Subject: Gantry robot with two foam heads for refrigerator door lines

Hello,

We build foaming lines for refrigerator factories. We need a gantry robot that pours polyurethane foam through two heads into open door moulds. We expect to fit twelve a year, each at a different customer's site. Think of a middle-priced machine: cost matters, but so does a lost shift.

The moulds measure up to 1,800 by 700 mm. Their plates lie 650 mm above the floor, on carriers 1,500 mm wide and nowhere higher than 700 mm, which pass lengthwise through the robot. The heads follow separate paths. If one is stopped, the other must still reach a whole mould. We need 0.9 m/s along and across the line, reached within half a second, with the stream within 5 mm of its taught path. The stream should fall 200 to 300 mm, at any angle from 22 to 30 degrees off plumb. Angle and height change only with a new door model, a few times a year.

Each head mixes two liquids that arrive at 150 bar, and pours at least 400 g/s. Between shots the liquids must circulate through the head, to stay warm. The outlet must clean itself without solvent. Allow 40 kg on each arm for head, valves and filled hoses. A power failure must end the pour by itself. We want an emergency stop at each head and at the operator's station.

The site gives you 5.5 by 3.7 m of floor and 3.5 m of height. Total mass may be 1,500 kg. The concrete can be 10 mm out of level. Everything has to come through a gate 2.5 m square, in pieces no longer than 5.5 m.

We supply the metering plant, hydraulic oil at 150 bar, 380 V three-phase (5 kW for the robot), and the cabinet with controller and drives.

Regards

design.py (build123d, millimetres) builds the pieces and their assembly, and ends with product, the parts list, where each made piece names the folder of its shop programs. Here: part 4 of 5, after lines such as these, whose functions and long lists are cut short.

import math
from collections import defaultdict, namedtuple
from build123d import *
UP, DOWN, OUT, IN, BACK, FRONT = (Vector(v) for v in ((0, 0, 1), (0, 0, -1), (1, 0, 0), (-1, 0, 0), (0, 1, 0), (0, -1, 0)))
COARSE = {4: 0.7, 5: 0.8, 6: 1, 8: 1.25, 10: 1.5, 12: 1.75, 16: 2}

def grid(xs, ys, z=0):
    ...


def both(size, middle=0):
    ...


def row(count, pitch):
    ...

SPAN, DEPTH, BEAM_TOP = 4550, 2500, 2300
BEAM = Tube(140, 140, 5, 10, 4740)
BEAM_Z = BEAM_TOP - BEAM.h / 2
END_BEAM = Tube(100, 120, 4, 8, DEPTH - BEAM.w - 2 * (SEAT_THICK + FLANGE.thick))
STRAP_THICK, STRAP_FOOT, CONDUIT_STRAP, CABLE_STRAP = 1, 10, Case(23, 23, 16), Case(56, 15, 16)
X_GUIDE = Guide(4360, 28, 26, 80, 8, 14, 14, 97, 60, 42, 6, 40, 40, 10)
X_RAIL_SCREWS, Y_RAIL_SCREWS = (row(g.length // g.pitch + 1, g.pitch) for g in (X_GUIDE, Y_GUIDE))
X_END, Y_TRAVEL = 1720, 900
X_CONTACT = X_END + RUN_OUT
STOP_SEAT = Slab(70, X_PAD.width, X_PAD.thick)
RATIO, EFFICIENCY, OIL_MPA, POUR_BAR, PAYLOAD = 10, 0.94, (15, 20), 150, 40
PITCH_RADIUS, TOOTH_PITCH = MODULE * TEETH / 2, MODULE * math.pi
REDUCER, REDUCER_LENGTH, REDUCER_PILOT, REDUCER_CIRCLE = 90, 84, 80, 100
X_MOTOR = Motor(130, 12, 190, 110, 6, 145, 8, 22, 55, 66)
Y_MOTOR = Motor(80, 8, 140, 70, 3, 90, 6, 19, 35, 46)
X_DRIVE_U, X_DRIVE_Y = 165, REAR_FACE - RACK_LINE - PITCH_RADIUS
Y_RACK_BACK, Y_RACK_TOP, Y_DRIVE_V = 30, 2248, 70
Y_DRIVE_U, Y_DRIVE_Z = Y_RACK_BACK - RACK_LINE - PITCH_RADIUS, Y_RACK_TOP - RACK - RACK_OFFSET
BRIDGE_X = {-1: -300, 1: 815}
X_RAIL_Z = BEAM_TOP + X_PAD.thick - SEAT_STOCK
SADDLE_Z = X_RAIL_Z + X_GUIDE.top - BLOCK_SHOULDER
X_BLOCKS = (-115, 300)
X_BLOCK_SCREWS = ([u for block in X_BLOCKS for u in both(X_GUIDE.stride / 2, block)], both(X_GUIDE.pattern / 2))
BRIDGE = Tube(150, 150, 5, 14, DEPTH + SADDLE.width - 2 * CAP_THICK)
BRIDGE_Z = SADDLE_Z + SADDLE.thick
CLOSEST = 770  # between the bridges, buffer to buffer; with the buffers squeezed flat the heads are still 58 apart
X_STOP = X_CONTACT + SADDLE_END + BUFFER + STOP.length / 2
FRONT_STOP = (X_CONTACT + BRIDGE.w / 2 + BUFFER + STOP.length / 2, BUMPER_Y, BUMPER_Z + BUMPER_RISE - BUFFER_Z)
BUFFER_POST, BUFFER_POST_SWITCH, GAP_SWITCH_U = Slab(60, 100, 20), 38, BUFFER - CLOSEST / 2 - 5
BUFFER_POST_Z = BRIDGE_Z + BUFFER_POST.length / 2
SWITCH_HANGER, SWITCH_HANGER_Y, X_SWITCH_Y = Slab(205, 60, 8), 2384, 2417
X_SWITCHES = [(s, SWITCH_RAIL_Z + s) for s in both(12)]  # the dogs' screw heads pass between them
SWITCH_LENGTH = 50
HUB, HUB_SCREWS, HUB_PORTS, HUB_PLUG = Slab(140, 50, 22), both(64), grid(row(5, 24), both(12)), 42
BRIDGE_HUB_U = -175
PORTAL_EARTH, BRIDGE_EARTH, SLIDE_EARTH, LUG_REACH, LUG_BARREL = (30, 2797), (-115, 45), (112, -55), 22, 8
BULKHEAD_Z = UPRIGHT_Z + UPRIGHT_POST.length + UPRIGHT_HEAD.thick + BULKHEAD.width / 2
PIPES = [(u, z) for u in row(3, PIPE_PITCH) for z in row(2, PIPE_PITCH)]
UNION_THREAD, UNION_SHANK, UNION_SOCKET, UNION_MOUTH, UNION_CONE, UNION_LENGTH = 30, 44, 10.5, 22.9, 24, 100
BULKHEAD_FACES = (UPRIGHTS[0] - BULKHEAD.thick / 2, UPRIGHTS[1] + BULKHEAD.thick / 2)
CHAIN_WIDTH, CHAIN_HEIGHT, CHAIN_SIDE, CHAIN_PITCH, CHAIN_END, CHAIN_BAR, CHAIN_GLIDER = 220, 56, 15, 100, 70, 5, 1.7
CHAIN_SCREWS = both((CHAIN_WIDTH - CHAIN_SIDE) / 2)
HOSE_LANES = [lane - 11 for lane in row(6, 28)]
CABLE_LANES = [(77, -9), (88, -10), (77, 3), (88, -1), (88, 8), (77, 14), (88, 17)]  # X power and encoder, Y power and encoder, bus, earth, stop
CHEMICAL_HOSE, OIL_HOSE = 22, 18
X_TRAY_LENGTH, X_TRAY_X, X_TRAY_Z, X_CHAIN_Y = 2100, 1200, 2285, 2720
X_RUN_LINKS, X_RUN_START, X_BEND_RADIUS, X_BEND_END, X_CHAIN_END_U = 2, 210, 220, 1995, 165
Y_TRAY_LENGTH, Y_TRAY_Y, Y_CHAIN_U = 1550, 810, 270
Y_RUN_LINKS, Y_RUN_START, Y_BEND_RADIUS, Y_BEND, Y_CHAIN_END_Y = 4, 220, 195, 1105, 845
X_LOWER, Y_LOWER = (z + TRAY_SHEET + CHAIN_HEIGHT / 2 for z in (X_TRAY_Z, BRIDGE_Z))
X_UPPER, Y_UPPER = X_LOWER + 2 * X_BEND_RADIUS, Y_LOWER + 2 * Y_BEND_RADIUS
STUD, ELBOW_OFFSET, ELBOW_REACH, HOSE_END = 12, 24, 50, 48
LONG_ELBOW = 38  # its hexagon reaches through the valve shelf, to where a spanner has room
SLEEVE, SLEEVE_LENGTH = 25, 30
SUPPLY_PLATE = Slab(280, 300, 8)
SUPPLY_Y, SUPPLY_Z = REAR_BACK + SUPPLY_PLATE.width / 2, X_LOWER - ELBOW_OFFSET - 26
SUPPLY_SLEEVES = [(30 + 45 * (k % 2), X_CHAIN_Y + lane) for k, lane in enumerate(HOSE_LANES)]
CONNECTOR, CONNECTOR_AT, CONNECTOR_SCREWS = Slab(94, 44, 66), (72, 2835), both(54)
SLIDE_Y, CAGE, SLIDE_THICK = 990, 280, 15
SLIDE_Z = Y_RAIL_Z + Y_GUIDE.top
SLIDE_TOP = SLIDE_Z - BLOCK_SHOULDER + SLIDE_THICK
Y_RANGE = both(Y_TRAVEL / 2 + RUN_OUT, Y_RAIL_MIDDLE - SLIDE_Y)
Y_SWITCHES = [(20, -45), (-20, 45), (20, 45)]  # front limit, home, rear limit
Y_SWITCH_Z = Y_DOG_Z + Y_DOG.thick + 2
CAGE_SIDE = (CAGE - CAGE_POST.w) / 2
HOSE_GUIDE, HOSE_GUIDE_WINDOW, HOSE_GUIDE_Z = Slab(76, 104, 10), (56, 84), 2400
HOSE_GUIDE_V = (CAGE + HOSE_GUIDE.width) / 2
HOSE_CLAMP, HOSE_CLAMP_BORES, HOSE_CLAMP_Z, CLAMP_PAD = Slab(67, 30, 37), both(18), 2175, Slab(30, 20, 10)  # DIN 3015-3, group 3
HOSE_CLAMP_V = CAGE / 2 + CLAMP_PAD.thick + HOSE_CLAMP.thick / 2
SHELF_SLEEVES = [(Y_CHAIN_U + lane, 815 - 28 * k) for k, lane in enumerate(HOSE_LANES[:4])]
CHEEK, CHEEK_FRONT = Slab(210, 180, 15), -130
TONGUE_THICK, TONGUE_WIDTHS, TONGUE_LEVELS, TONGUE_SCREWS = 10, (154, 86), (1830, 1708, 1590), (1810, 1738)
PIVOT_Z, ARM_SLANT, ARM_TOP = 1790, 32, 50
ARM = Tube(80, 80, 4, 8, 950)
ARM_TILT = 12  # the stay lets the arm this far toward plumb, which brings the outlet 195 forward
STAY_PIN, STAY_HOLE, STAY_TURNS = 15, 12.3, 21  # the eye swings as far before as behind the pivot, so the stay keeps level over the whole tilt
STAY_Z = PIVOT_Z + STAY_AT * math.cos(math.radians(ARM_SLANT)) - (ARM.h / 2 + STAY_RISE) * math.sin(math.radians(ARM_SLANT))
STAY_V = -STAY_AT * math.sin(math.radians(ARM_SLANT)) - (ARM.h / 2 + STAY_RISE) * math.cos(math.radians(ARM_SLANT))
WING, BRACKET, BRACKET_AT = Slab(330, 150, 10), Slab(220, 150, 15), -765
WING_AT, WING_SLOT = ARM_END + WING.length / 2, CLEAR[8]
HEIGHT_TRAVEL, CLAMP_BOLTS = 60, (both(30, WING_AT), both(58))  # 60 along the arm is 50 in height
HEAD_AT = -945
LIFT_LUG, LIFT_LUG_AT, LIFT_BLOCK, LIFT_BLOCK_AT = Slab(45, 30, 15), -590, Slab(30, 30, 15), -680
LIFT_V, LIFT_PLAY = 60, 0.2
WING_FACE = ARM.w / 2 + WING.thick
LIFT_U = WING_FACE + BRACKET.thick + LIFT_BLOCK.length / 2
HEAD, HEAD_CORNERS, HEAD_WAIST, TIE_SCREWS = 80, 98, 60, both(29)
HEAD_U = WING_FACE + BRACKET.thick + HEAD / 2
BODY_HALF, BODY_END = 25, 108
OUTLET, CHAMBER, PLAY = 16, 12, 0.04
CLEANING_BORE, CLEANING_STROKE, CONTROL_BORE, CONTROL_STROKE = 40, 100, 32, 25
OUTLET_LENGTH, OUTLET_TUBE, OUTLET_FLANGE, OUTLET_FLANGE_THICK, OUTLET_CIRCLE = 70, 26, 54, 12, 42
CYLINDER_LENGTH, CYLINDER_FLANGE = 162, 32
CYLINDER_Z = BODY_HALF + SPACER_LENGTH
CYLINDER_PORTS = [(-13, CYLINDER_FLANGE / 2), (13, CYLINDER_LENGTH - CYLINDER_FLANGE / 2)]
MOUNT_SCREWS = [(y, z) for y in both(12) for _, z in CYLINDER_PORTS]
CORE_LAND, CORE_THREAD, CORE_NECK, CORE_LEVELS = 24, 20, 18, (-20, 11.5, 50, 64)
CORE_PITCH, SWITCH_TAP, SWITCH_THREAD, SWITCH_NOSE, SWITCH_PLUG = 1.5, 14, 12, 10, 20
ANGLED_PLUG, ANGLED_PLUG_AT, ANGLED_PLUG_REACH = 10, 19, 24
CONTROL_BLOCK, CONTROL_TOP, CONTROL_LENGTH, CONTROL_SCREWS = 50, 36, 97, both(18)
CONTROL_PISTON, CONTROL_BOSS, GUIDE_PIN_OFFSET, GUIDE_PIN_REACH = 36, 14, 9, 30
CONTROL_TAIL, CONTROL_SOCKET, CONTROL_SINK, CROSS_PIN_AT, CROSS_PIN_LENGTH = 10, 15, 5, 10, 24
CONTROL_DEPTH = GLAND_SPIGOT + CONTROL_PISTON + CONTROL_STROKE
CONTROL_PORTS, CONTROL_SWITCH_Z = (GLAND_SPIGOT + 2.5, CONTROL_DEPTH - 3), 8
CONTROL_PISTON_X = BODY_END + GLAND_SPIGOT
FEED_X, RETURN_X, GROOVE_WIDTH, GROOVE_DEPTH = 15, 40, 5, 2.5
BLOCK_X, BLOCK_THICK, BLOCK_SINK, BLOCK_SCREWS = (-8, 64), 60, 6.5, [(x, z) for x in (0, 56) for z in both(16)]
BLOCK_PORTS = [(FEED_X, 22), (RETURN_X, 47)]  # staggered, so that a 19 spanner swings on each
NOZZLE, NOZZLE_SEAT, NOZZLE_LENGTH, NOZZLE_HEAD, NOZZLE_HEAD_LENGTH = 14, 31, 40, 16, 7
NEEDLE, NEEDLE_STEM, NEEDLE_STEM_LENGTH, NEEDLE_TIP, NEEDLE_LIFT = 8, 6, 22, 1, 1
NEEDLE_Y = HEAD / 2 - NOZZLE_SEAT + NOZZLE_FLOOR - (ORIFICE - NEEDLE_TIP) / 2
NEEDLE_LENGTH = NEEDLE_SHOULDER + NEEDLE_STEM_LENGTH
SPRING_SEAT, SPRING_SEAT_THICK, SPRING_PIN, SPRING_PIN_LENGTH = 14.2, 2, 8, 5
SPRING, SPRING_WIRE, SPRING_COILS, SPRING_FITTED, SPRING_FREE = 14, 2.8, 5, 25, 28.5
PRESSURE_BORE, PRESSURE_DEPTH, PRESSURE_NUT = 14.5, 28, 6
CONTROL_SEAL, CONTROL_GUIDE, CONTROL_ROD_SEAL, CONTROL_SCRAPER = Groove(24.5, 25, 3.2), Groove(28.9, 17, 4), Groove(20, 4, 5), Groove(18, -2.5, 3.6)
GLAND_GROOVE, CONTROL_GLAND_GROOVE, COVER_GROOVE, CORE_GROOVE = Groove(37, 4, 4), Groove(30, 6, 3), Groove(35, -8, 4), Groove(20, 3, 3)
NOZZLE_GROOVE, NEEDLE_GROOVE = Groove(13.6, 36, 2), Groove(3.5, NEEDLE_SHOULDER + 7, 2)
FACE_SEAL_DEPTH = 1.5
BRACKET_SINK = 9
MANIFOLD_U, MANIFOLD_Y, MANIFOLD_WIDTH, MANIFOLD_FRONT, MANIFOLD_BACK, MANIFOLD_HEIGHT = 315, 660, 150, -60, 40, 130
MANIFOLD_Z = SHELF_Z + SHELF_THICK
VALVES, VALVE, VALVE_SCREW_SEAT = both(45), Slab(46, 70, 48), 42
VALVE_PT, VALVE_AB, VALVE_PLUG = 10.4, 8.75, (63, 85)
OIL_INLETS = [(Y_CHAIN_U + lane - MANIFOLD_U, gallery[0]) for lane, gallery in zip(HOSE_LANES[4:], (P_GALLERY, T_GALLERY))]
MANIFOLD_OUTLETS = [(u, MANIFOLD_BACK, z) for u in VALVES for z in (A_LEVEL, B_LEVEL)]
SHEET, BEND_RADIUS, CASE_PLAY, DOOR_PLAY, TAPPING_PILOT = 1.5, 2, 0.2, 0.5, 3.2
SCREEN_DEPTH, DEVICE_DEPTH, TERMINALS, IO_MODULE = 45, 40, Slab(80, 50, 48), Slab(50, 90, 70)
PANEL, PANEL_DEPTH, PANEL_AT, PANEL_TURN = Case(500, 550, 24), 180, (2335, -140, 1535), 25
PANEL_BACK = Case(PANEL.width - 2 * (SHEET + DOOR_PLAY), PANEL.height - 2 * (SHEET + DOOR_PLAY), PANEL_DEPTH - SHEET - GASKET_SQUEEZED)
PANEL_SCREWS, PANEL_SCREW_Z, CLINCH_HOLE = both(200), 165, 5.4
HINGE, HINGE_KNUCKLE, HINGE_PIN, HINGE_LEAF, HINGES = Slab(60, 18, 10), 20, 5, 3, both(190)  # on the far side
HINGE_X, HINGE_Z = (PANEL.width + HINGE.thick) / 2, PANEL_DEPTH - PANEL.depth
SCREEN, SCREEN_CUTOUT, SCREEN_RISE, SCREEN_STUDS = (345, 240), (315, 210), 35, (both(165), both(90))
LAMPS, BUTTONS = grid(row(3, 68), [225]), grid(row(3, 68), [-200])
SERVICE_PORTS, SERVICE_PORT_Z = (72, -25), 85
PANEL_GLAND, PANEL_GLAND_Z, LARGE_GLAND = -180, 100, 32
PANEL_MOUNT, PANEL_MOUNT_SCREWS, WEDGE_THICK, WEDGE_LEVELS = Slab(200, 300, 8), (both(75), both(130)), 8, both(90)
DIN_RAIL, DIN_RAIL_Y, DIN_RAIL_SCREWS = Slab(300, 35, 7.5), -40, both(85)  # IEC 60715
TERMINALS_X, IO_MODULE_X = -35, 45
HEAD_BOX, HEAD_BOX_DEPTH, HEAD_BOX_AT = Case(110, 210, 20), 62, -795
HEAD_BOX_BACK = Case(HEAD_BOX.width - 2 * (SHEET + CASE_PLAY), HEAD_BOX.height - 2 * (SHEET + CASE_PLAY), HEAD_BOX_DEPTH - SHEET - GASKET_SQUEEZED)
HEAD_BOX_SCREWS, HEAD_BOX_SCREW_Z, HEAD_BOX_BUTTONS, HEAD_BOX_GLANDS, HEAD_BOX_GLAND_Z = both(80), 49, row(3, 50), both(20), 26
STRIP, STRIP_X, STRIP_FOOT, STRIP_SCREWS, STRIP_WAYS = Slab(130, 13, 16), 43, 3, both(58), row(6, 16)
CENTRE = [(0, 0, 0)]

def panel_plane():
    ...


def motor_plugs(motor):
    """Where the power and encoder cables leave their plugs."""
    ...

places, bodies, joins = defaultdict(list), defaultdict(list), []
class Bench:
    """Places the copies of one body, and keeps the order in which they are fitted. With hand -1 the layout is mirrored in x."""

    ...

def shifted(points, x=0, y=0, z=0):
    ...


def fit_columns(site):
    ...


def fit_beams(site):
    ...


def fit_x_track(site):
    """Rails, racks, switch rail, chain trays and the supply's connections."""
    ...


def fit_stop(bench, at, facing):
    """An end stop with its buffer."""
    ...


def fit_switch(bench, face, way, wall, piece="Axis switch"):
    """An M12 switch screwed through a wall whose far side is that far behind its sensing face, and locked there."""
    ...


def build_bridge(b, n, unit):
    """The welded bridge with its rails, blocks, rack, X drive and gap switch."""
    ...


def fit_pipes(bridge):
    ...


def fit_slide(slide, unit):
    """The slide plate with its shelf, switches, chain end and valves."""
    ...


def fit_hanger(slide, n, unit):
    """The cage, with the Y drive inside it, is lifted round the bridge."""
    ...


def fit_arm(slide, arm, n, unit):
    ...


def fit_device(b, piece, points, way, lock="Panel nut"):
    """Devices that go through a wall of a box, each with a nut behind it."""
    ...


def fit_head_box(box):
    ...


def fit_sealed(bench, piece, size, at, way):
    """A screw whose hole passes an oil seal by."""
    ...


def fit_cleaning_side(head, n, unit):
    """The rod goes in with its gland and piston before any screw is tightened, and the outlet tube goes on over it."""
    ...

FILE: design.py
def fit_control_side(head, n, unit):
    b, gland = head.aside(f"control piston {n}"), head.aside()
    face, start = (BODY_END, 0, 0), (CONTROL_PISTON_X, 0, 0)
    b.put("Control rod", CENTRE, OUT)
    unit["control gland"], = gland.put("Control gland", [face], OUT)
    for piece, groove in (("O-ring 30x2.5", CONTROL_GLAND_GROOVE), ("Control rod seal", CONTROL_ROD_SEAL), ("Control scraper", CONTROL_SCRAPER)):
        gland.seal(piece, groove, face, OUT)
    b.fit(gland, OUT)
    piston = b.put("Control piston", [start], OUT, DOWN)
    joins.append([*b.put("Cross pin", [(CONTROL_PISTON_X + CROSS_PIN_AT, -CROSS_PIN_LENGTH / 2, 0)], BACK), *piston, "press"])
    b.seal("Control piston seal", CONTROL_SEAL, start, OUT)
    b.seal("Control guide ring", CONTROL_GUIDE, start, OUT)
    head.fit(b, OUT)
    b = head.aside()
    cylinder = b.put("Control cylinder", [face])
    joins.append([*b.put("Dowel 4x40", [(BODY_END + CONTROL_DEPTH - GUIDE_PIN_REACH, 0, -GUIDE_PIN_OFFSET)], OUT), *cylinder, "glue"])  # retaining compound
    fit_sealed(b, "Screw M6x8", 6, (BODY_END + CONTROL_LENGTH, 0, -GUIDE_PIN_OFFSET), OUT)
    head.fit(b, OUT)
    unit["control"] = cylinder + piston
    head.put("Screw M6x110", [(BODY_END + CONTROL_LENGTH, y, z) for y in CONTROL_SCREWS for z in CONTROL_SCREWS], OUT)
    head.put("Control switch", [(BODY_END + CONTROL_LENGTH, 0, CONTROL_SWITCH_Z)], OUT)
    head.put("Hose end", shifted(grid(CONTROL_PORTS, [0], CONTROL_TOP), BODY_END))


def fit_injector(head, liquid, n, way):
    """Needle and nozzle go into the feed block from its joint face, and come off the body with it."""
    def at(x, y, z=0):
        return Vector(x, 0, z) + way * y

    tip, cup, far = at(FEED_X, NEEDLE_Y), at(FEED_X, HEAD / 2 - NOZZLE_SEAT), HEAD / 2 + BLOCK_THICK
    spring = NEEDLE_Y + NEEDLE_LENGTH + SPRING_SEAT_THICK
    b, moving, jet = head.aside(), head.aside(f"{liquid} needle {n}"), head.aside()
    block = b.put(f"{liquid.capitalize()} block", [at(0, HEAD / 2)])
    needle = moving.put("Needle", [tip], way)
    moving.seal("O-ring 3.5x1.5", NEEDLE_GROOVE, tip, way)
    b.fit(moving, -way)
    nozzle = jet.put("Nozzle", [cup], way)
    jet.seal("O-ring 13x1.5", NOZZLE_GROOVE, cup, way)
    b.fit(jet, -way)
    b.put("O-ring 18x2", [at(FEED_X, (HEAD + FACE_SEAL_DEPTH) / 2)], -way, travel=60)
    b.put("O-ring 6x2", [at(RETURN_X, (HEAD + FACE_SEAL_DEPTH) / 2)], -way)
    ports = [at(x, HEAD / 2 + y, BODY_HALF) for x, y in BLOCK_PORTS]
    b.put("Hose end", ports)
    head.fit(b, way)
    head.put("Screw M6x65", [at(x, far - BLOCK_SINK, z) for x, z in BLOCK_SCREWS], way)
    head.on(moving.body).put("Spring seat", [at(FEED_X, spring)], way)
    coil, = head.put("Needle spring", [at(FEED_X, spring)], way)
    b = head.aside()
    b.put("Pressure screw", [at(FEED_X, spring + SPRING_FITTED - PRESSURE_DEPTH)], way)
    b.put("Pressure nut", [at(FEED_X, far)], way, way=-way)
    head.fit(b, way)
    ends = [head.point(at(FEED_X, y)) for y in (spring + SPRING_FITTED, spring)]
    return {"liquid": liquid, "body": moving.body, "at": head.point(tip + way * NEEDLE_GROOVE.start), "axis": head.way(way),
            "stops": (needle + nozzle, needle + block), "mouths": [head.point(p + UP * (HOSE_END / 2)) for p in ports],
            "spring": {"copy": coil, "from": [head.body, ends[0]], "to": [moving.body, ends[1]]}}


def fit_head(arm, head, n, unit):
    head.put("Mixing body", CENTRE)
    fit_cleaning_side(head, n, unit)
    fit_control_side(head, n, unit)
    unit["injectors"] = [fit_injector(head, "polyol", n, BACK), fit_injector(head, "isocyanate", n, FRONT)]
    b = head.aside()
    unit["bracket"], = bracket = b.put("Head bracket", [(-HEAD / 2, 0, BRACKET_AT - HEAD_AT)], IN)
    block = b.put("Lift block", [(LIFT_U - HEAD_U, -arm.hand * LIFT_V, LIFT_BLOCK_AT - HEAD_AT)], way=OUT, weld=bracket)
    head.fit(b, IN)
    head.put("Screw M8x16", [(BRACKET_SINK - BRACKET.thick - HEAD / 2, y, CYLINDER_Z + z) for y, z in MOUNT_SCREWS], IN)
    arm.fit(head, IN)
    unit["clamp bolts"] = arm.on(head.body).bolt("Bolt M8x25", 8, [(-ARM.w / 2, y, z) for z, y, _ in grid(*CLAMP_BOLTS)], OUT)
    jack, under = arm.on(f"height screw {n}"), Vector(-LIFT_U, LIFT_V, LIFT_LUG_AT)
    for k in range(2):  # jammed together, they are the screw's collar
        jack.put("Thin nut M10", [under + DOWN * (LIFT_PLAY + 5 * k)], DOWN, way=BACK)
    unit["jack"] = block + jack.bolt("Bolt M10x180", 10, [under + UP * LIFT_LUG.thick])


def fit_operator_box(box):
    b, hinges = box.aside(), grid([HINGE_X], HINGES, HINGE_Z)
    back = b.put("Panel back", CENTRE)
    knuckles = b.put("Box hinge", hinges, way=OUT, weld=back)
    joins.extend([clinch, *back, "press"] for clinch in b.put("Clinch nut", grid([SHEET - PANEL_BACK.width / 2], PANEL_SCREWS, PANEL_SCREW_Z), OUT))
    fit_device(b, "Service socket", grid([-PANEL_BACK.width / 2], SERVICE_PORTS, SERVICE_PORT_Z), IN)
    fit_device(b, "Gland M32", [(PANEL_GLAND, PANEL_BACK.height / 2, PANEL_GLAND_Z)], BACK, "Gland nut M32")
    box.fit(b)
    box.bolt("Screw M8x12", 8, grid(*PANEL_MOUNT_SCREWS, SHEET), UP)
    b = box.aside()
    carrier, = b.put("DIN rail", [(0, DIN_RAIL_Y, SHEET)])
    for piece, x in (("Terminal row", TERMINALS_X), ("IO module", IO_MODULE_X)):
        joins.append([*b.put(piece, [(x, DIN_RAIL_Y, SHEET)]), carrier, "snap"])
    box.fit(b)
    box.put("Button screw M5x10", grid(DIN_RAIL_SCREWS, [DIN_RAIL_Y], SHEET + 1))
    b = box.aside("door")
    door = b.put("Panel front", [(0, 0, PANEL_DEPTH)], DOWN, IN)
    b.put("Door hinge", hinges, way=OUT, weld=door)
    joins.append([*b.put("Door gasket", [(0, 0, PANEL_DEPTH - SHEET)], DOWN), *door, "glue"])
    b.put("Touch screen", [(0, SCREEN_RISE, PANEL_DEPTH)])
    b.put("Nut M4", shifted(grid(*SCREEN_STUDS, PANEL_DEPTH - SHEET), y=SCREEN_RISE), DOWN)
    for piece, points in (("Red lamp", LAMPS[::2]), ("Green lamp", LAMPS[1:2]), ("Push button", BUTTONS[:2]), ("Stop button", BUTTONS[2:])):
        fit_device(b, piece, shifted(points, z=PANEL_DEPTH), UP)
    box.fit(b)
    pins = box.put("Dowel 5x60", shifted(hinges, y=-HINGE.length / 2), BACK)
    joins.extend([pin, knuckle, "press"] for pin, knuckle in zip(pins, knuckles))
    for n, y in enumerate(PANEL_SCREWS, 1):
        box.on(f"door screw {n}").put("Button screw M4x8", [(-PANEL.width / 2, y, PANEL_SCREW_Z)], IN)


def x_bend_place(hand):
    """The bend of a chain rolls half as far as its moving end."""
    return X_BEND_END - (X_END - hand * BRIDGE_X[hand]) / 2


def build_robot():
    site = Bench("portal")
    fit_columns(site)
    fit_beams(site)
    racks = fit_x_track(site)
    units = {}
    for n, hand in ((1, -1), (2, 1)):
        side = site.on(hand=hand)
        bridge = site.on(f"bridge {n}", Pos(BRIDGE_X[hand], 0, 0), hand)
        slide = bridge.on(f"slide {n}")
        hanger = slide.on(origin=slide.origin * Pos(0, SLIDE_Y, 0))
        arm = slide.on(f"arm {n}", hanger.origin * Pos(0, 0, PIVOT_Z) * Rot(ARM_SLANT, 0, 0))
        head = Bench(f"head {n}", arm.place((-HEAD_U, 0, HEAD_AT), UP, IN))
        box = arm.on(origin=arm.place((ARM.w / 2, 0, HEAD_BOX_AT), OUT, BACK * hand), hand=1)
        unit = units[n] = {"hand": hand, "benches": Benches(side, side.on(f"x{n} chain"), bridge, bridge.on(f"y{n} chain"), slide, arm, head, box)}
        for u, nipples in zip(X_BLOCKS, ((OUT, OUT), (IN, OUT))):  # the grease nipple next to the drive plate faces away from it
            for y, nipple in zip((0, DEPTH), nipples):
                bridge.put("X block", [(u, y, X_RAIL_Z)], UP, nipple, way=OUT)
        side.bolt("Screw M8x40", 8, [(X_RAIL_SCREWS[-1], 0, X_RAIL_Z + X_GUIDE.height)], wide=True)  # its head stands proud, and keeps loose blocks on the rail
        unit["x buffer"] = fit_stop(side, (X_STOP, DEPTH, BEAM_TOP + STOP_SEAT.thick), IN)
        fit_stop(side, FRONT_STOP, IN)
        b = bridge.aside()
        build_bridge(b, n, unit)
        bridge.fit(b)
        unit["x rack"] = racks[min(racks, key=lambda x: abs(x - unit["x"]["at"].X))]
        for y in (0, DEPTH):
            bridge.bolt("Screw M8x25", 8, shifted(grid(*X_BLOCK_SCREWS, BRIDGE_Z), y=y), wide=True)
        for u, z in X_SWITCHES:
            fit_switch(bridge, (u, X_SWITCH_Y, z), FRONT, X_SWITCH_Y - SWITCH_HANGER_Y)
        fit_slide(slide, unit)
        fit_hanger(hanger, n, unit)
        fit_arm(hanger, arm, n, unit)
        fit_head(arm, head, n, unit)
        fit_head_box(box)
        fit_pipes(bridge)
        unit["benches"].x_bend.put("X chain bend", [(x_bend_place(hand), X_CHAIN_Y, X_LOWER + X_BEND_RADIUS)])
        unit["benches"].y_bend.put("Y chain bend", [(Y_CHAIN_U, Y_BEND, Y_LOWER + Y_BEND_RADIUS)], UP, BACK)
    fit_operator_box(site.on(origin=panel_plane().location))
    return site, units


Benches = namedtuple("Benches", "portal x_bend bridge y_bend slide arm head box")


# ---------------------------------------------------------------- motion
def door_joints(site):
    box = site.on(origin=panel_plane().location)
    undone = 360 * 13
    screws = [{"name": f"door screw {n}", "type": "screw", "on": site.body, "moves": f"door screw {n}", "at": box.point((-PANEL.width / 2, y, PANEL_SCREW_Z)),
               "axis": box.way(IN), "pitch": COARSE[4], "range": [0, undone], "comes_out": True} for n, y in enumerate(PANEL_SCREWS, 1)]
    return [*screws, {"name": "door", "type": "hinge", "on": site.body, "moves": "door", "at": box.point((HINGE_X, 0, HINGE_Z)), "axis": box.way(BACK),
                      "range": [0, 180], "after": {screw["name"]: undone for screw in screws}, "holds_by": "hand"}]


def tilt_joints(n, unit):
    """With the four cheek bolts slack the arm leans on the nut behind the tongue, which sets its slant; the nut in front locks it."""
    b, stay, turns = unit["benches"], f"stay {n}", 360 * STAY_TURNS
    eye, slot = (b.slide.point((0, SLIDE_Y + v, STAY_Z)) for v in (STAY_V, CHEEK_FRONT))
    joints = [{"name": f"tilt {n}", "type": "hinge", "on": b.slide.body, "moves": b.arm.body, "at": b.arm.point((0, 0, 0)), "axis": OUT,
               "range": [-ARM_TILT, 0], "after": {f"stay nut {n}": turns}, "holds_by": [unit["shim"], unit["cheek"]]},
              {"name": stay, "type": "hinge", "on": b.arm.body, "moves": stay, "at": eye, "axis": OUT},
              {"name": f"stay nut {n}", "type": "screw", "on": stay, "moves": f"stay nut {n}", "at": slot, "axis": BACK, "pitch": COARSE[12], "range": [0, turns]}]
    return joints, {"between": [stay, b.slide.body], "type": "slot", "at": slot + FRONT * (TONGUE_THICK / 2), "axis": OUT, "along": BACK}


def motion(site, units):
    """Joints, loops, couples, stops, springs, drives and tools of both sides."""
    joints, loops, couples, stops, springs, drives, tools = [], [], [], [], [], [], []
    for n, unit in units.items():
        hand, b = unit["hand"], unit["benches"]
        # The ranges run from buffer to buffer; the controller keeps RUN_OUT inside them.
        outer, inner = (hand * x - BRIDGE_X[hand] for x in (X_CONTACT, CLOSEST - X_CONTACT))
        axes = (("x", b.portal, b.bridge, OUT, sorted((outer, inner)), (0, DEPTH, SADDLE_Z), 4.8, b.x_bend.point((x_bend_place(hand), X_CHAIN_Y, X_LOWER))),
                ("y", b.bridge, b.slide, BACK, Y_RANGE, (0, SLIDE_Y, SLIDE_Z), 2.4, b.y_bend.point((Y_CHAIN_U, Y_BEND, Y_LOWER))))
        for axis, fixed, moving, way, travel, at, torque, bend in axes:
            name, drive = f"{axis}{n}", unit[axis]
            sense = -drive["axis"].cross(drive["toward"]).dot(way)
            force = round(torque * RATIO * EFFICIENCY / (PITCH_RADIUS / 1000))
            joints.append({"name": name, "type": "slide", "on": fixed.body, "moves": moving.body, "at": moving.point(at), "axis": way, "range": travel})
            if axis == "x":  # the bridges share their rails: one has its whole travel while the other is parked
                joints[-1]["after"] = {f"x{3 - n}": -hand * X_CONTACT - BRIDGE_X[-hand]}
            for part in ("pinion", "rotor"):
                joints.append({"name": f"{name} {part}", "type": "hinge", "on": moving.body, "moves": f"{name} {part}", "at": drive["at"], "axis": drive["axis"]})
            joints.append({"name": f"{name} chain", "type": "slide", "on": fixed.body, "moves": f"{name} chain", "at": bend - way * (CHAIN_PITCH / 2), "axis": way,
                           "range": [end / 2 for end in travel], "lifts_off": True})
            couples += [{"follows": f"{name} pinion", "drive": name, "ratio": sense * math.degrees(1 / PITCH_RADIUS), "between": [drive["pinion"], unit[f"{axis} rack"]]},
                        {"follows": f"{name} rotor", "drive": f"{name} pinion", "ratio": RATIO, "between": drive["gears"], "unit": True},
                        {"follows": f"{name} chain", "drive": name, "ratio": 0.5, "cable": True}]
            drives.append({"joint": name, "by": drive["motor"], "rated": force, "peak": 3 * force, "speed": 900, "brake": True})
        stops.append({"joint": f"x{n}", "at": outer, "between": [unit["saddle"], unit["x buffer"]]})
        stops += [{"joint": f"y{n}", "at": end, "between": [unit["slide"], buffer]} for end, buffer in zip(Y_RANGE, unit["y buffers"])]
        centre = b.head.point((0, 0, 0))
        tilt, loop = tilt_joints(n, unit)
        joints += tilt
        loops.append(loop)
        stops += [{"joint": f"tilt {n}", "at": end, "between": [unit["tilt bolt"], unit["cheek"]]} for end in (-ARM_TILT, 0)]
        couples.append({"follows": f"height {n}", "drive": f"height screw {n}", "ratio": -COARSE[10] / 360, "between": unit["jack"]})
        # The stroke core (8 mm) and the pressure screws (3 mm) are settings with lock nuts, drawn fixed
        joints += [{"name": f"height screw {n}", "type": "hinge", "on": b.arm.body, "moves": f"height screw {n}", "at": b.arm.point((-LIFT_U, LIFT_V, LIFT_LUG_AT)),
                    "axis": b.arm.way(UP), "range": both(360 * HEIGHT_TRAVEL / COARSE[10])},
                   {"name": f"height {n}", "type": "slide", "on": b.arm.body, "moves": b.head.body, "at": b.arm.point((-WING_FACE, 0, WING_AT)),
                    "axis": b.arm.way(UP), "range": both(HEIGHT_TRAVEL), "holds_by": [unit["bracket"], unit["wing"]]},
                   {"name": f"clean {n}", "type": "slide", "on": b.head.body, "moves": f"cleaning piston {n}", "at": centre, "axis": b.head.way(UP), "range": [0, CLEANING_STROKE]},
                   {"name": f"shot {n}", "type": "slide", "on": b.head.body, "moves": f"control piston {n}", "at": centre, "axis": b.head.way(OUT), "range": [0, CONTROL_STROKE]}]
        stops += [{"joint": f"height {n}", "at": -HEIGHT_TRAVEL, "between": [unit["clamp bolts"][0], unit["wing"]]},
                  {"joint": f"height {n}", "at": HEIGHT_TRAVEL, "between": [unit["clamp bolts"][-1], unit["wing"]]},
                  {"joint": f"clean {n}", "at": 0, "between": [unit["cleaning"][1], unit["rod gland"]]},
                  {"joint": f"clean {n}", "at": CLEANING_STROKE, "between": [unit["cleaning"][1], unit["core"]]},
                  {"joint": f"shot {n}", "at": 0, "between": [unit["control"][1], unit["control gland"]]},
                  {"joint": f"shot {n}", "at": CONTROL_STROKE, "between": unit["control"][::-1]}]
        for needle in unit["injectors"]:  # the liquid's pressure lifts it against its spring
            name = needle["body"]
            joints.append({"name": name, "type": "slide", "on": b.head.body, "moves": name, "at": needle["at"], "axis": needle["axis"],
                           "range": [0, NEEDLE_LIFT], "holds_by": "load"})
            stops += [{"joint": name, "at": end, "between": pair} for end, pair in zip((0, NEEDLE_LIFT), needle["stops"])]
            springs.append(needle["spring"])
        for name, by, piston, rod in ((f"clean {n}", unit["cleaning"], CLEANING_BORE, OUTLET), (f"shot {n}", unit["control"], CONTROL_BORE, CHAMBER)):
            area = math.pi / 4 * (piston**2 - rod**2)
            drives.append({"joint": name, "by": by, "rated": round(OIL_MPA[0] * area), "peak": round(OIL_MPA[1] * area), "speed": 300})
        # The payload is that of the arm, for head, valves and filled hoses; it is taken at the outlet on top of them
        tools.append({"on": f"Outlet tube-{n}", "at": b.head.point((0, 0, -BODY_HALF - OUTLET_LENGTH)), "payload_kg": PAYLOAD})
    return {"joints": joints + door_joints(site), "loops": loops, "couples": couples, "stops": stops, "springs": springs, "drives": drives, "tools": tools}


def flows(n, unit):
    """With the control piston drawn back each liquid runs to the outlet; with it forward, back into its return hose."""
    outlet, found = unit["benches"].head.point((0, 0, 20 - BODY_HALF - OUTLET_LENGTH)), []
    for needle in unit["injectors"]:
        feed, back = needle["mouths"]
        circling = {f"clean {n}": CLEANING_STROKE, f"shot {n}": 0, needle["body"]: NEEDLE_LIFT}
        pouring = {**circling, f"shot {n}": CONTROL_STROKE}
        found += [{"of": needle["liquid"], "bar": POUR_BAR, "in": feed, "out": out, "open": opened, "shut": shut}
                  for out, opened, shut in ((outlet, pouring, circling), (back, circling, pouring))]
    return found


# ---------------------------------------------------------------- hoses and cables
def cable(d, finish, *through):
    return {"d": d, "finish": finish, "through": list(through)}


def round_bend(bench, centre, bulge, radius):
    """Through the half turn of a chain, from its lower to its upper run."""
    turns = [k * math.pi / 4 for k in range(5)]
    return [bench.via(Vector(centre) + (bulge * math.sin(t) + DOWN * math.cos(t)) * radius, bulge * math.cos(t) + UP * math.sin(t)) for t in turns]

def in_x_chain(b, lane, rise=0):
    y = X_CHAIN_Y + lane
    return [b.portal.via((X_RUN_START, y, X_LOWER + rise), OUT),
            *round_bend(b.x_bend, (x_bend_place(b.portal.hand), y, X_LOWER + X_BEND_RADIUS), OUT, X_BEND_RADIUS - rise),
            b.bridge.via((X_CHAIN_END_U - CHAIN_END / 2, y, X_UPPER - rise), IN)]


def in_y_chain(b, lane, rise=0):
    u = Y_CHAIN_U + lane
    return [b.bridge.via((u, Y_RUN_START, Y_LOWER + rise), BACK),
            *round_bend(b.y_bend, (u, Y_BEND, Y_LOWER + Y_BEND_RADIUS), BACK, Y_BEND_RADIUS - rise),
            b.slide.via((u, Y_CHAIN_END_Y + CHAIN_END / 2, Y_UPPER - rise), FRONT)]


def chain_bands(b):
    """The side bands of the links between a chain's bend and its two ends: these runs grow and shrink as it rolls."""
    bands, x_bend, y_bend = [], x_bend_place(b.portal.hand) - CHAIN_HEIGHT / 2, Y_BEND - CHAIN_HEIGHT / 2
    for lane in CHAIN_SCREWS:
        for rise in row(3, CHAIN_SIDE):
            y, u = X_CHAIN_Y + lane, Y_CHAIN_U + lane
            bands += [(b.portal.via((X_RUN_START + X_RUN_LINKS * CHAIN_PITCH, y, X_LOWER + rise), OUT), b.x_bend.via((x_bend - CHAIN_PITCH, y, X_LOWER + rise), OUT)),
                      (b.bridge.via((X_CHAIN_END_U + CHAIN_END / 2, y, X_UPPER + rise), OUT), b.x_bend.via((x_bend, y, X_UPPER + rise), OUT)),
                      (b.bridge.via((u, Y_RUN_START + Y_RUN_LINKS * CHAIN_PITCH, Y_LOWER + rise), BACK), b.y_bend.via((u, y_bend - CHAIN_PITCH, Y_LOWER + rise), BACK)),
                      (b.slide.via((u, Y_CHAIN_END_Y + CHAIN_END / 2, Y_UPPER + rise), BACK), b.y_bend.via((u, y_bend, Y_UPPER + rise), BACK))]
    return [cable(CHAIN_SIDE, "black plastic", *band) for band in bands]


def hose(lane, *through):
    return cable(CHEMICAL_HOSE if lane < 4 else OIL_HOSE, "black rubber", *through)


def tie(bench, centre, axis, width, depth):
    """A white cable tie round a bundle that runs along axis, and is that wide in u."""
    plane, turns = Plane(centre, x_dir=OUT.project_to_plane(Plane((0, 0, 0), z_dir=axis)), z_dir=axis), [k * math.pi / 4 for k in range(9)]
    across, deep = plane.x_dir * (width / 2 + 2), plane.y_dir * (depth / 2 + 2)
    return cable(5, "white plastic", *(bench.via(plane.origin + across * math.cos(t) + deep * math.sin(t), deep * math.cos(t) - across * math.sin(t)) for t in turns))


def front_loop(radius, us, side=0, out=0):
    """Places and directions along a bundle that loops down in front of the upright; side and out give one hose of it."""
    turns = [k * math.pi / 4 for k in (1, 2, 3)]
    return [((u + side, -30 - (radius + out) * math.sin(t), 2697 + (radius + out) * math.cos(t)), (0.3, -math.cos(t), -math.sin(t))) for u, t in zip(us, turns)]


def bridge_hoses(b):
    """Supply plate to the rear unions, with the oil lines on the inside of the turn, and the front unions to the valve shelf."""
    hoses, pipes = [], [PIPES[k] for k in (0, 1, 2, 3, 5, 4)]
    bundles = [(310, (5, 72, 150)), (290, (130, 212, 272))]
    loops = [front_loop(*bundles[k // 3], *spot) for k, spot in enumerate([(-12, -7), (0, 14), (12, -7), (-12, 7), (10, 7), (2, -13)])]
    inlets = [(u, y + ELBOW_REACH, Y_UPPER) for u, y in SHELF_SLEEVES]
    inlets += sorted((MANIFOLD_U + b.slide.hand * u, MANIFOLD_Y + y + ELBOW_REACH, MANIFOLD_Z - LONG_ELBOW) for u, y in OIL_INLETS)
    front, back = BULKHEAD_FACES[0] - UNION_LENGTH, BULKHEAD_FACES[1] + UNION_LENGTH
    for k, (lane, (x, y), (u, z), loop, inlet) in enumerate(zip(HOSE_LANES, SUPPLY_SLEEVES[::-1], pipes, loops, inlets)):
        x_lane = y - X_CHAIN_Y
        hoses += [hose(k, b.portal.via((x + ELBOW_REACH, y, X_LOWER), OUT), *in_x_chain(b, x_lane),
                       b.bridge.via((-90 - 0.6 * x_lane, 2585 + 0.6 * x_lane, X_UPPER + 85 + z / 2), (-0.35, -1, 0.6)),
                       b.bridge.via((u, back, BULKHEAD_Z + z), FRONT)),
                  hose(k, b.bridge.via((u, front, BULKHEAD_Z + z), FRONT), *(b.bridge.via(*spot) for spot in loop),
                       b.bridge.via((Y_CHAIN_U + lane, -20, Y_LOWER + 5), BACK), *in_y_chain(b, lane), b.slide.via(inlet, FRONT))]
    return hoses + [tie(b.bridge, *spot, 50, 50) for bundle in bundles for spot in front_loop(*bundle)]


def head_hoses(b):
    """One liquid's pair comes down in front of the hanger; the other pair and the four oil lines come down behind it."""
    def in_front(s):  # it sags far enough for the head's lowest setting
        return [(b.slide, (s - 160, 805, 1830), (0, 0.1, -1)), (b.arm, (s - 160, -220, -300), (0, 0.05, -1))]

    def behind(a, s):
        u, y = -CAGE_SIDE - s, SLIDE_Y + HOSE_GUIDE_V + a
        return [((225 + a, 1000, 2890 + s), (-0.5, 1, 0)), ((30 - s / 2, 1165 + a, 2820 + s), (-1, 0.3, -0.7)),
                ((u, y, 2570), DOWN), ((u, y, 1950), DOWN), ((u - 10, 1160 + a, 1650), (0, 0.2, -1))]

    hoses, hand = [], b.slide.hand
    top, clamp = Y_UPPER + 2 * ELBOW_OFFSET + SLEEVE_LENGTH, SLIDE_Y - HOSE_CLAMP_V
    for (u, y), (x, port), s, held in zip(SHELF_SLEEVES[:2], BLOCK_PORTS, (12, -12), HOSE_CLAMP_BORES[::-1]):
        hoses.append(hose(0, b.slide.via((u - ELBOW_REACH, y, top), IN), b.slide.via((s / 2 - 25, 840 + s, 2810 - s / 2), (-1, 0.3, -0.8)),
                          b.slide.via((s - CAGE_SIDE, clamp, 2500), DOWN), b.slide.via((s - CAGE_SIDE, clamp, HOSE_GUIDE_Z), DOWN),
                          *(b.slide.via((held - CAGE_SIDE, clamp, z), DOWN) for z in both(-HOSE_CLAMP.width / 2, HOSE_CLAMP_Z)),
                          *(bench.via(p, way) for bench, p, way in in_front(s)), b.arm.via((s - 150, -170, -580), (0.1, 0.4, -1)),
                          b.head.via((x, hand * (HEAD / 2 + port), BODY_HALF + HOSE_END), DOWN)))
    starts = [(u, y + ELBOW_REACH, top) for u, y in SHELF_SLEEVES[2:]] + shifted(MANIFOLD_OUTLETS, MANIFOLD_U, MANIFOLD_Y + HOSE_END, MANIFOLD_Z)
    ends = [(x, -hand * (HEAD / 2 + port), BODY_HALF + HOSE_END) for x, port in BLOCK_PORTS]
    ends += [(HEAD / 2 + ELBOW_OFFSET, y, CYLINDER_Z + z + ELBOW_REACH) for y, z in CYLINDER_PORTS]
    # At rest the shot valve joins P to A, so A goes behind the control piston and holds the chamber shut.
    ends += [(BODY_END + x, 0, CONTROL_TOP + HOSE_END) for x in CONTROL_PORTS[::-1]]
    bundle = [grid(row(3, 23), both(12))[k] for k in (2, 4, 0, 1, 3, 5)]  # in this order the hoses reach their ports without crossing
    for k, (start, end, (a, s, _)) in enumerate(zip(starts, ends, bundle)):
        hoses.append(hose(k + 2, b.slide.via(start, BACK), *(b.slide.via(*spot) for spot in behind(a, s)),
                          b.head.via((*end[:2], max(end[2] + 10, 335 if k == 2 else 200)), DOWN), b.head.via(end, DOWN)))
    return hoses + [tie(*spot, 48, 30) for spot in in_front(0)] + [tie(b.slide, *spot, 60, 78) for spot in behind(0, 0)[1:]]


def along_bridge(b, k):
    """Down the bridge's outer wall, through the Y chain and out under the shelf."""
    lane, rise = CABLE_LANES[k]
    z = BRIDGE_Z + BRIDGE.h / 2 + row(5, 11)[k - 2]
    return [b.bridge.via((84, 2400, z), FRONT), b.bridge.via((84, 200, z), FRONT), b.bridge.via((215, 70, z + 10), OUT), *in_y_chain(b, lane, rise),
            b.slide.via((Y_CHAIN_U + lane, 800, Y_UPPER - rise), FRONT), b.slide.via((280, 705, 2740 - 14 * k), (-1, 0, -0.3))]


def from_base(b, k):
    lane, rise = CABLE_LANES[k]
    return [b.portal.via((CONNECTOR_AT[0] + CONNECTOR.length / 2, CONNECTOR_AT[1] + lane - 90, X_LOWER + rise), OUT), *in_x_chain(b, lane, rise)]


def bridge_port(b, k, way=DOWN):
    y, u, _ = HUB_PORTS[k]
    return b.bridge.via((BRIDGE_HUB_U + u, DEPTH + y, BRIDGE_Z + HUB_PLUG), way)


def slide_port(b, k, way=DOWN):
    u, v, _ = HUB_PORTS[k]
    return b.slide.via((u, SLIDE_Y + v, SLIDE_TOP + HUB_PLUG), way)


def axis_cables(b):
    lines, hand = [], b.bridge.hand
    for k, (d, (xu, _, xz), (yv, _, yz)) in enumerate(zip((10, 7), motor_plugs(X_MOTOR), motor_plugs(Y_MOTOR))):
        xz, yz = SADDLE_Z + REDUCER_LENGTH + X_MOTOR.adapter - xz, Y_DRIVE_Z - REDUCER_LENGTH - Y_MOTOR.adapter + yz
        lines += [(d, *from_base(b, k), b.bridge.via((50, 2770, xz + 50), (0, -1, -1)), b.bridge.via((180, 2650, xz), (1, -0.5, 0)),
                   b.bridge.via((340, 2460, xz), FRONT), b.bridge.via((X_DRIVE_U + xu, X_DRIVE_Y, xz), IN)),
                  (d, *from_base(b, k + 2), b.bridge.via((20 + 14 * k, 2760, 2620), (0.1, -0.6, -1)), b.bridge.via((90, 2600, 2440 + 14 * k), FRONT), *along_bridge(b, k + 2),
                   b.slide.via((180 + 14 * k, 800, SLIDE_TOP), (-0.5, 0.3, -1)), b.slide.via((112 + 14 * k, 822, 2450), DOWN),
                   b.slide.via((112 + 14 * k, 828, 2300), DOWN), b.slide.via((50 + 14 * k, 860, 2150), (-0.4, 1, -0.4)),
                   b.slide.via((Y_DRIVE_U + 14 * k, 930 - 12 * k, 2050), DOWN), b.slide.via((Y_DRIVE_U, SLIDE_Y + Y_DRIVE_V - yv, yz), BACK))]
    lines += [(7, *from_base(b, 4), b.bridge.via((-120, 2680, 2620), (-0.5, -1, -1)), bridge_port(b, 8)),
              (7, bridge_port(b, 9, UP), b.bridge.via((0, 2520, 2560), OUT), b.bridge.via((95, 2480, 2510), (0, -1, -1)), *along_bridge(b, 4),
               b.slide.via((160, 850, 2680), (-0.6, 1, 0)), b.slide.via((85, 930, 2680), (-1, 1, 0)), slide_port(b, 8)),
              (4, b.bridge.via((GAP_SWITCH_U + SWITCH_LENGTH, DEPTH - hand * BUFFER_POST_SWITCH, BUFFER_POST_Z), OUT),
               b.bridge.via((-230, DEPTH - hand * 25, 2440), (1, 0, 0.6)), bridge_port(b, 4))]
    for k, (u, z) in enumerate(X_SWITCHES):
        lines.append((4, b.bridge.via((u, X_SWITCH_Y - SWITCH_LENGTH, z), FRONT), b.bridge.via((-90 - 6 * k, 2310, 2330), UP),
                      b.bridge.via((-140, 2400, 2480 + 6 * k), (-0.6, 1, 0)), bridge_port(b, k)))
    for (u, v), port in zip(Y_SWITCHES, (0, 1, 3)):
        start, end = Vector(u, SLIDE_Y + v, Y_SWITCH_Z + SWITCH_LENGTH), Vector(HUB_PORTS[port]) + (0, SLIDE_Y, SLIDE_TOP + HUB_PLUG)
        lines.append((4, b.slide.via(start, UP), b.slide.via((start + end) / 2 + UP * 50, (end.X - start.X, end.Y - start.Y, 0)), slide_port(b, port)))
    for k, (u, end, port) in enumerate(((VALVES[0], -1, 2), (VALVES[0], 1, 4), (VALVES[1], -1, 6))):
        plug = Vector(MANIFOLD_U + u, MANIFOLD_Y + end * VALVE_PLUG[0], MANIFOLD_Z + MANIFOLD_HEIGHT + VALVE_PLUG[1])
        lines.append((5, b.slide.via(plug, UP), b.slide.via(plug + Vector(-35, 30, 35), (-1, 0.8, 0)), b.slide.via((110, 890 + 8 * k, 2940), (-1, 0.7, -1.6)), slide_port(b, port)))
    return [cable(d, "black rubber", *through) for d, *through in lines]


def arm_cables(b):
    """The stop button's own cable from the base, and a lead from the hub for the shot buttons and for each piston switch."""
    def down(k):
        u, v, _ = grid(both(3.5), both(3.5))[k]
        return [b.slide.via((115 + u, 1148 + v, 2540), DOWN), b.slide.via((115 + u, 1148 + v, 1900), DOWN), b.arm.via((60 + u, 45 + v, -380), DOWN)]

    def from_hub(k, port):
        return [slide_port(b, port, UP), b.slide.via((80 - 14 * k, 1080, 2690), (0.5, 1, 0)), *down(k)]

    def into_box(k, way):
        x = HEAD_BOX_GLANDS[k]
        return [*(b.box.via((x, HEAD_BOX_BACK.height / 2 + y, HEAD_BOX_GLAND_Z), FRONT) for y in (22, -10)), b.box.via((27 + 8 * k, 62, 40), (0.5, -1, 0)), strip[way]]

    strip = [b.box.via((STRIP_X, way, SHEET + STRIP.thick), DOWN) for way in STRIP_WAYS]
    plug = Vector(BODY_END + CONTROL_LENGTH + ANGLED_PLUG_AT, 0, CONTROL_SWITCH_Z + ANGLED_PLUG_REACH)
    stop_loop = (6, *from_base(b, 6), b.bridge.via((48, 2760, 2620), (0.1, -0.6, -1)), b.bridge.via((90, 2600, 2480), FRONT), *along_bridge(b, 6),
                 b.slide.via((150, 880, 2650), (-0.3, 1, 0)), b.slide.via((118, 1090, 2640), BACK), *down(0), *into_box(1, 5))
    lines = [stop_loop, (6, *from_hub(1, 9), *into_box(0, 1)),
             (4, *from_hub(2, 7), b.arm.via((0, 60, -450), IN), b.head.via((0, 0, CYLINDER_Z + CYLINDER_LENGTH + CORE_LEVELS[3] + SWITCH_PLUG), DOWN)),
             (4, *from_hub(3, 5), b.arm.via((0, 110, -470), (-1, 0.5, -0.4)), b.arm.via((-220, 135, -620), (-0.8, -0.3, -1)),
              b.head.via(plug + UP * 40, DOWN), b.head.via(plug, DOWN))]
    # One pair for each shot button, and one for each channel of the stop button
    contacts = [*HEAD_BOX_BUTTONS[:2], *both(3, HEAD_BOX_BUTTONS[2])]
    lines += [(4, b.box.via((10, y, HEAD_BOX_DEPTH - DEVICE_DEPTH + 8), OUT), strip[way]) for y, way in zip(contacts, (0, 2, 3, 4))]
    return [cable(d, "black rubber", *through) for d, *through in lines] + [tie(b.slide, (115, 1148, 1900), DOWN, 16, 16), tie(b.arm, (60, 45, -380), DOWN, 16, 16)]


def earth_leads(b):
    """Base connector to portal, portal to bridge, bridge to slide."""
    rise = LUG_BARREL / 2
    portal = (PORTAL_EARTH[0] + LUG_REACH, PORTAL_EARTH[1], SUPPLY_Z + SUPPLY_PLATE.thick + rise)
    bridge = (BRIDGE_EARTH[0], DEPTH + BRIDGE_EARTH[1] + LUG_REACH, BRIDGE_Z + rise)
    slide = (SLIDE_EARTH[0] + LUG_REACH, SLIDE_Y + SLIDE_EARTH[1], SLIDE_TOP + rise)
    leads = [(b.portal.via((CONNECTOR_AT[0] + 35, CONNECTOR_AT[1] - CONNECTOR.width / 2, portal[2] + 4), (-1, -1, 0)), b.portal.via(portal, IN)),
             (b.portal.via(portal, OUT), *in_x_chain(b, *CABLE_LANES[5]), b.bridge.via((-90, 2740, 2600), (-0.3, -0.5, -1)), b.bridge.via(bridge, FRONT)),
             (b.bridge.via(bridge, BACK), b.bridge.via((0, 2670, 2420), OUT), b.bridge.via((88, 2590, 2468), FRONT), *along_bridge(b, 5),
              b.slide.via((190, 860, 2615), (0, 1, -0.3)), b.slide.via(slide, IN))]
    return [cable(6, "black rubber", *through) for through in leads]


def operator_cables(site):
    box, x = site.on(origin=panel_plane().location), SPAN / 2
    terminal_z = SHEET + TERMINALS.thick
    side, rear = (BEAM_Z - (beam.h + CONDUIT_STRAP.height) / 2 for beam in (END_BEAM, BEAM))
    lines = [cable(22, "black rubber", box.via((PANEL_GLAND, PANEL.height / 2 - 20, PANEL_GLAND_Z), BACK), box.via((PANEL_GLAND, PANEL.height / 2 + 55, PANEL_GLAND_Z), BACK),
                   site.via((x - 90, 20, 2030), (0.1, 1, 0.9)), site.via((x, 400, side), BACK), site.via((x, 2100, side), BACK),
                   site.via((x - 145, 2370, rear - 25), (-1, 1, 0)), site.via((1880, DEPTH, rear), IN), site.via((450, DEPTH, rear), IN),
                   site.via((150, 2740, rear - 10), (-1, 1, 0.2)), site.via((*CONNECTOR_AT, SUPPLY_Z + SUPPLY_PLATE.thick), UP)),
             cable(8, "grey plastic", box.via((PANEL_GLAND, PANEL.height / 2 - 20, PANEL_GLAND_Z), FRONT), box.via((TERMINALS_X - 35, DIN_RAIL_Y + 17, terminal_z), DOWN)),
             cable(5, "grey plastic", box.via((TERMINALS_X + 25, DIN_RAIL_Y + 17, terminal_z), UP), box.via((IO_MODULE_X - IO_MODULE.length / 2, DIN_RAIL_Y + 17, 66), OUT))]
    # The door's wires run along its hinged edge, so that they only twist as it opens; stop button and screen end on the terminals.
    door = box.on("door")
    starts = [(px, py, PANEL_DEPTH - DEVICE_DEPTH) for px, py, _ in LAMPS + BUTTONS] + [(100, 100, PANEL_DEPTH - SCREEN_DEPTH)]
    ends = [(IO_MODULE_X + 10 * (k % 3 - 1), DIN_RAIL_Y - math.copysign(37, py), SHEET + IO_MODULE.thick) for k, (_, py, _) in enumerate(starts[:5])]
    ends += [(TERMINALS_X, DIN_RAIL_Y + y, terminal_z) for y in (17, -17)]
    for k, (start, end) in enumerate(zip(starts, ends)):
        side, lane = math.copysign(1, start[1]), 195 + 6 * k
        lines.append(cable(4, "grey plastic", door.via(start, DOWN), door.via((start[0] + 35, start[1] - 10 * side, 118 - 2 * k), OUT),
                           door.via((lane, 0.6 * start[1], 130), FRONT * side), box.via((lane, -110 * side, 130), FRONT * side),
                           box.via((140, -(150 + 6 * k) * side, 110), IN), box.via(end, DOWN)))
    return lines


def air_coil(slide, turns=36, radius=18):
    """The red line that hangs from the left arm."""
    start, sag, end, through = Vector(0, 900, 1600), Vector(-170, 900, 850), Vector(-880, 900, 770), []
    for k in range(3 * turns + 1):
        t, turn = k / (3 * turns), 2 * math.pi * k / 3
        along = ((sag - start) * (1 - t) + (end - sag) * t).normalized()
        across = along.cross(BACK)
        centre = start * (1 - t) ** 2 + sag * (2 * t * (1 - t)) + end * t**2
        through.append(slide.via(centre + (across * math.cos(turn) + BACK * math.sin(turn)) * radius, BACK * math.cos(turn) - across * math.sin(turn) + along * 0.5))
    return cable(10, "#d8323c plastic", *through)


def all_cables(site, units):
    sides = [unit["benches"] for unit in units.values()]
    lines = [c for b in sides for c in bridge_hoses(b) + head_hoses(b) + axis_cables(b) + arm_cables(b) + earth_leads(b) + chain_bands(b)]
    return [*lines, *operator_cables(site), air_coil(sides[0].slide)]


# ---------------------------------------------------------------- bill of materials
STEEL = "mild steel S235"
BLUE, ORANGE, WHITE, BEIGE = "#1f6aa5 paint", "#d9481c paint", "#e2e2dc paint", "#b9b7a5 paint"
STANDARDS = {"Screw": "ISO4762", "Button screw": "ISO7380", "Bolt": "ISO4017", "Set screw": "ISO4026", "Nut": "ISO4032", "Thin nut": "ISO4035",
             "Washer": "ISO7089", "Dowel": "ISO2338", "O-ring": "ORING"}


def made(material, finish, *names):
    return {name: {"folder": name.lower().replace(" ", "_"), "material": material, "finish": finish} for name in names}


def bought(name, material, finish, grams, threads=()):
    return {"bought": name, "material": material, "finish": finish, "grams": grams, **({"threads": list(threads)} if threads else {})}


def thread(male, d, pitch, start, end, x=0, y=0):
    return [{"male": male, "d": d, "pitch": pitch, "from": [x, y, start], "to": [x, y, end]}]


def threads_of(table):
    return [{"male": False, "d": h.d, "pitch": h.pitch, "from": p, "to": Vector(p) + h.way * h.depth} for h in table if h.kind == "tap" for p in h.points]
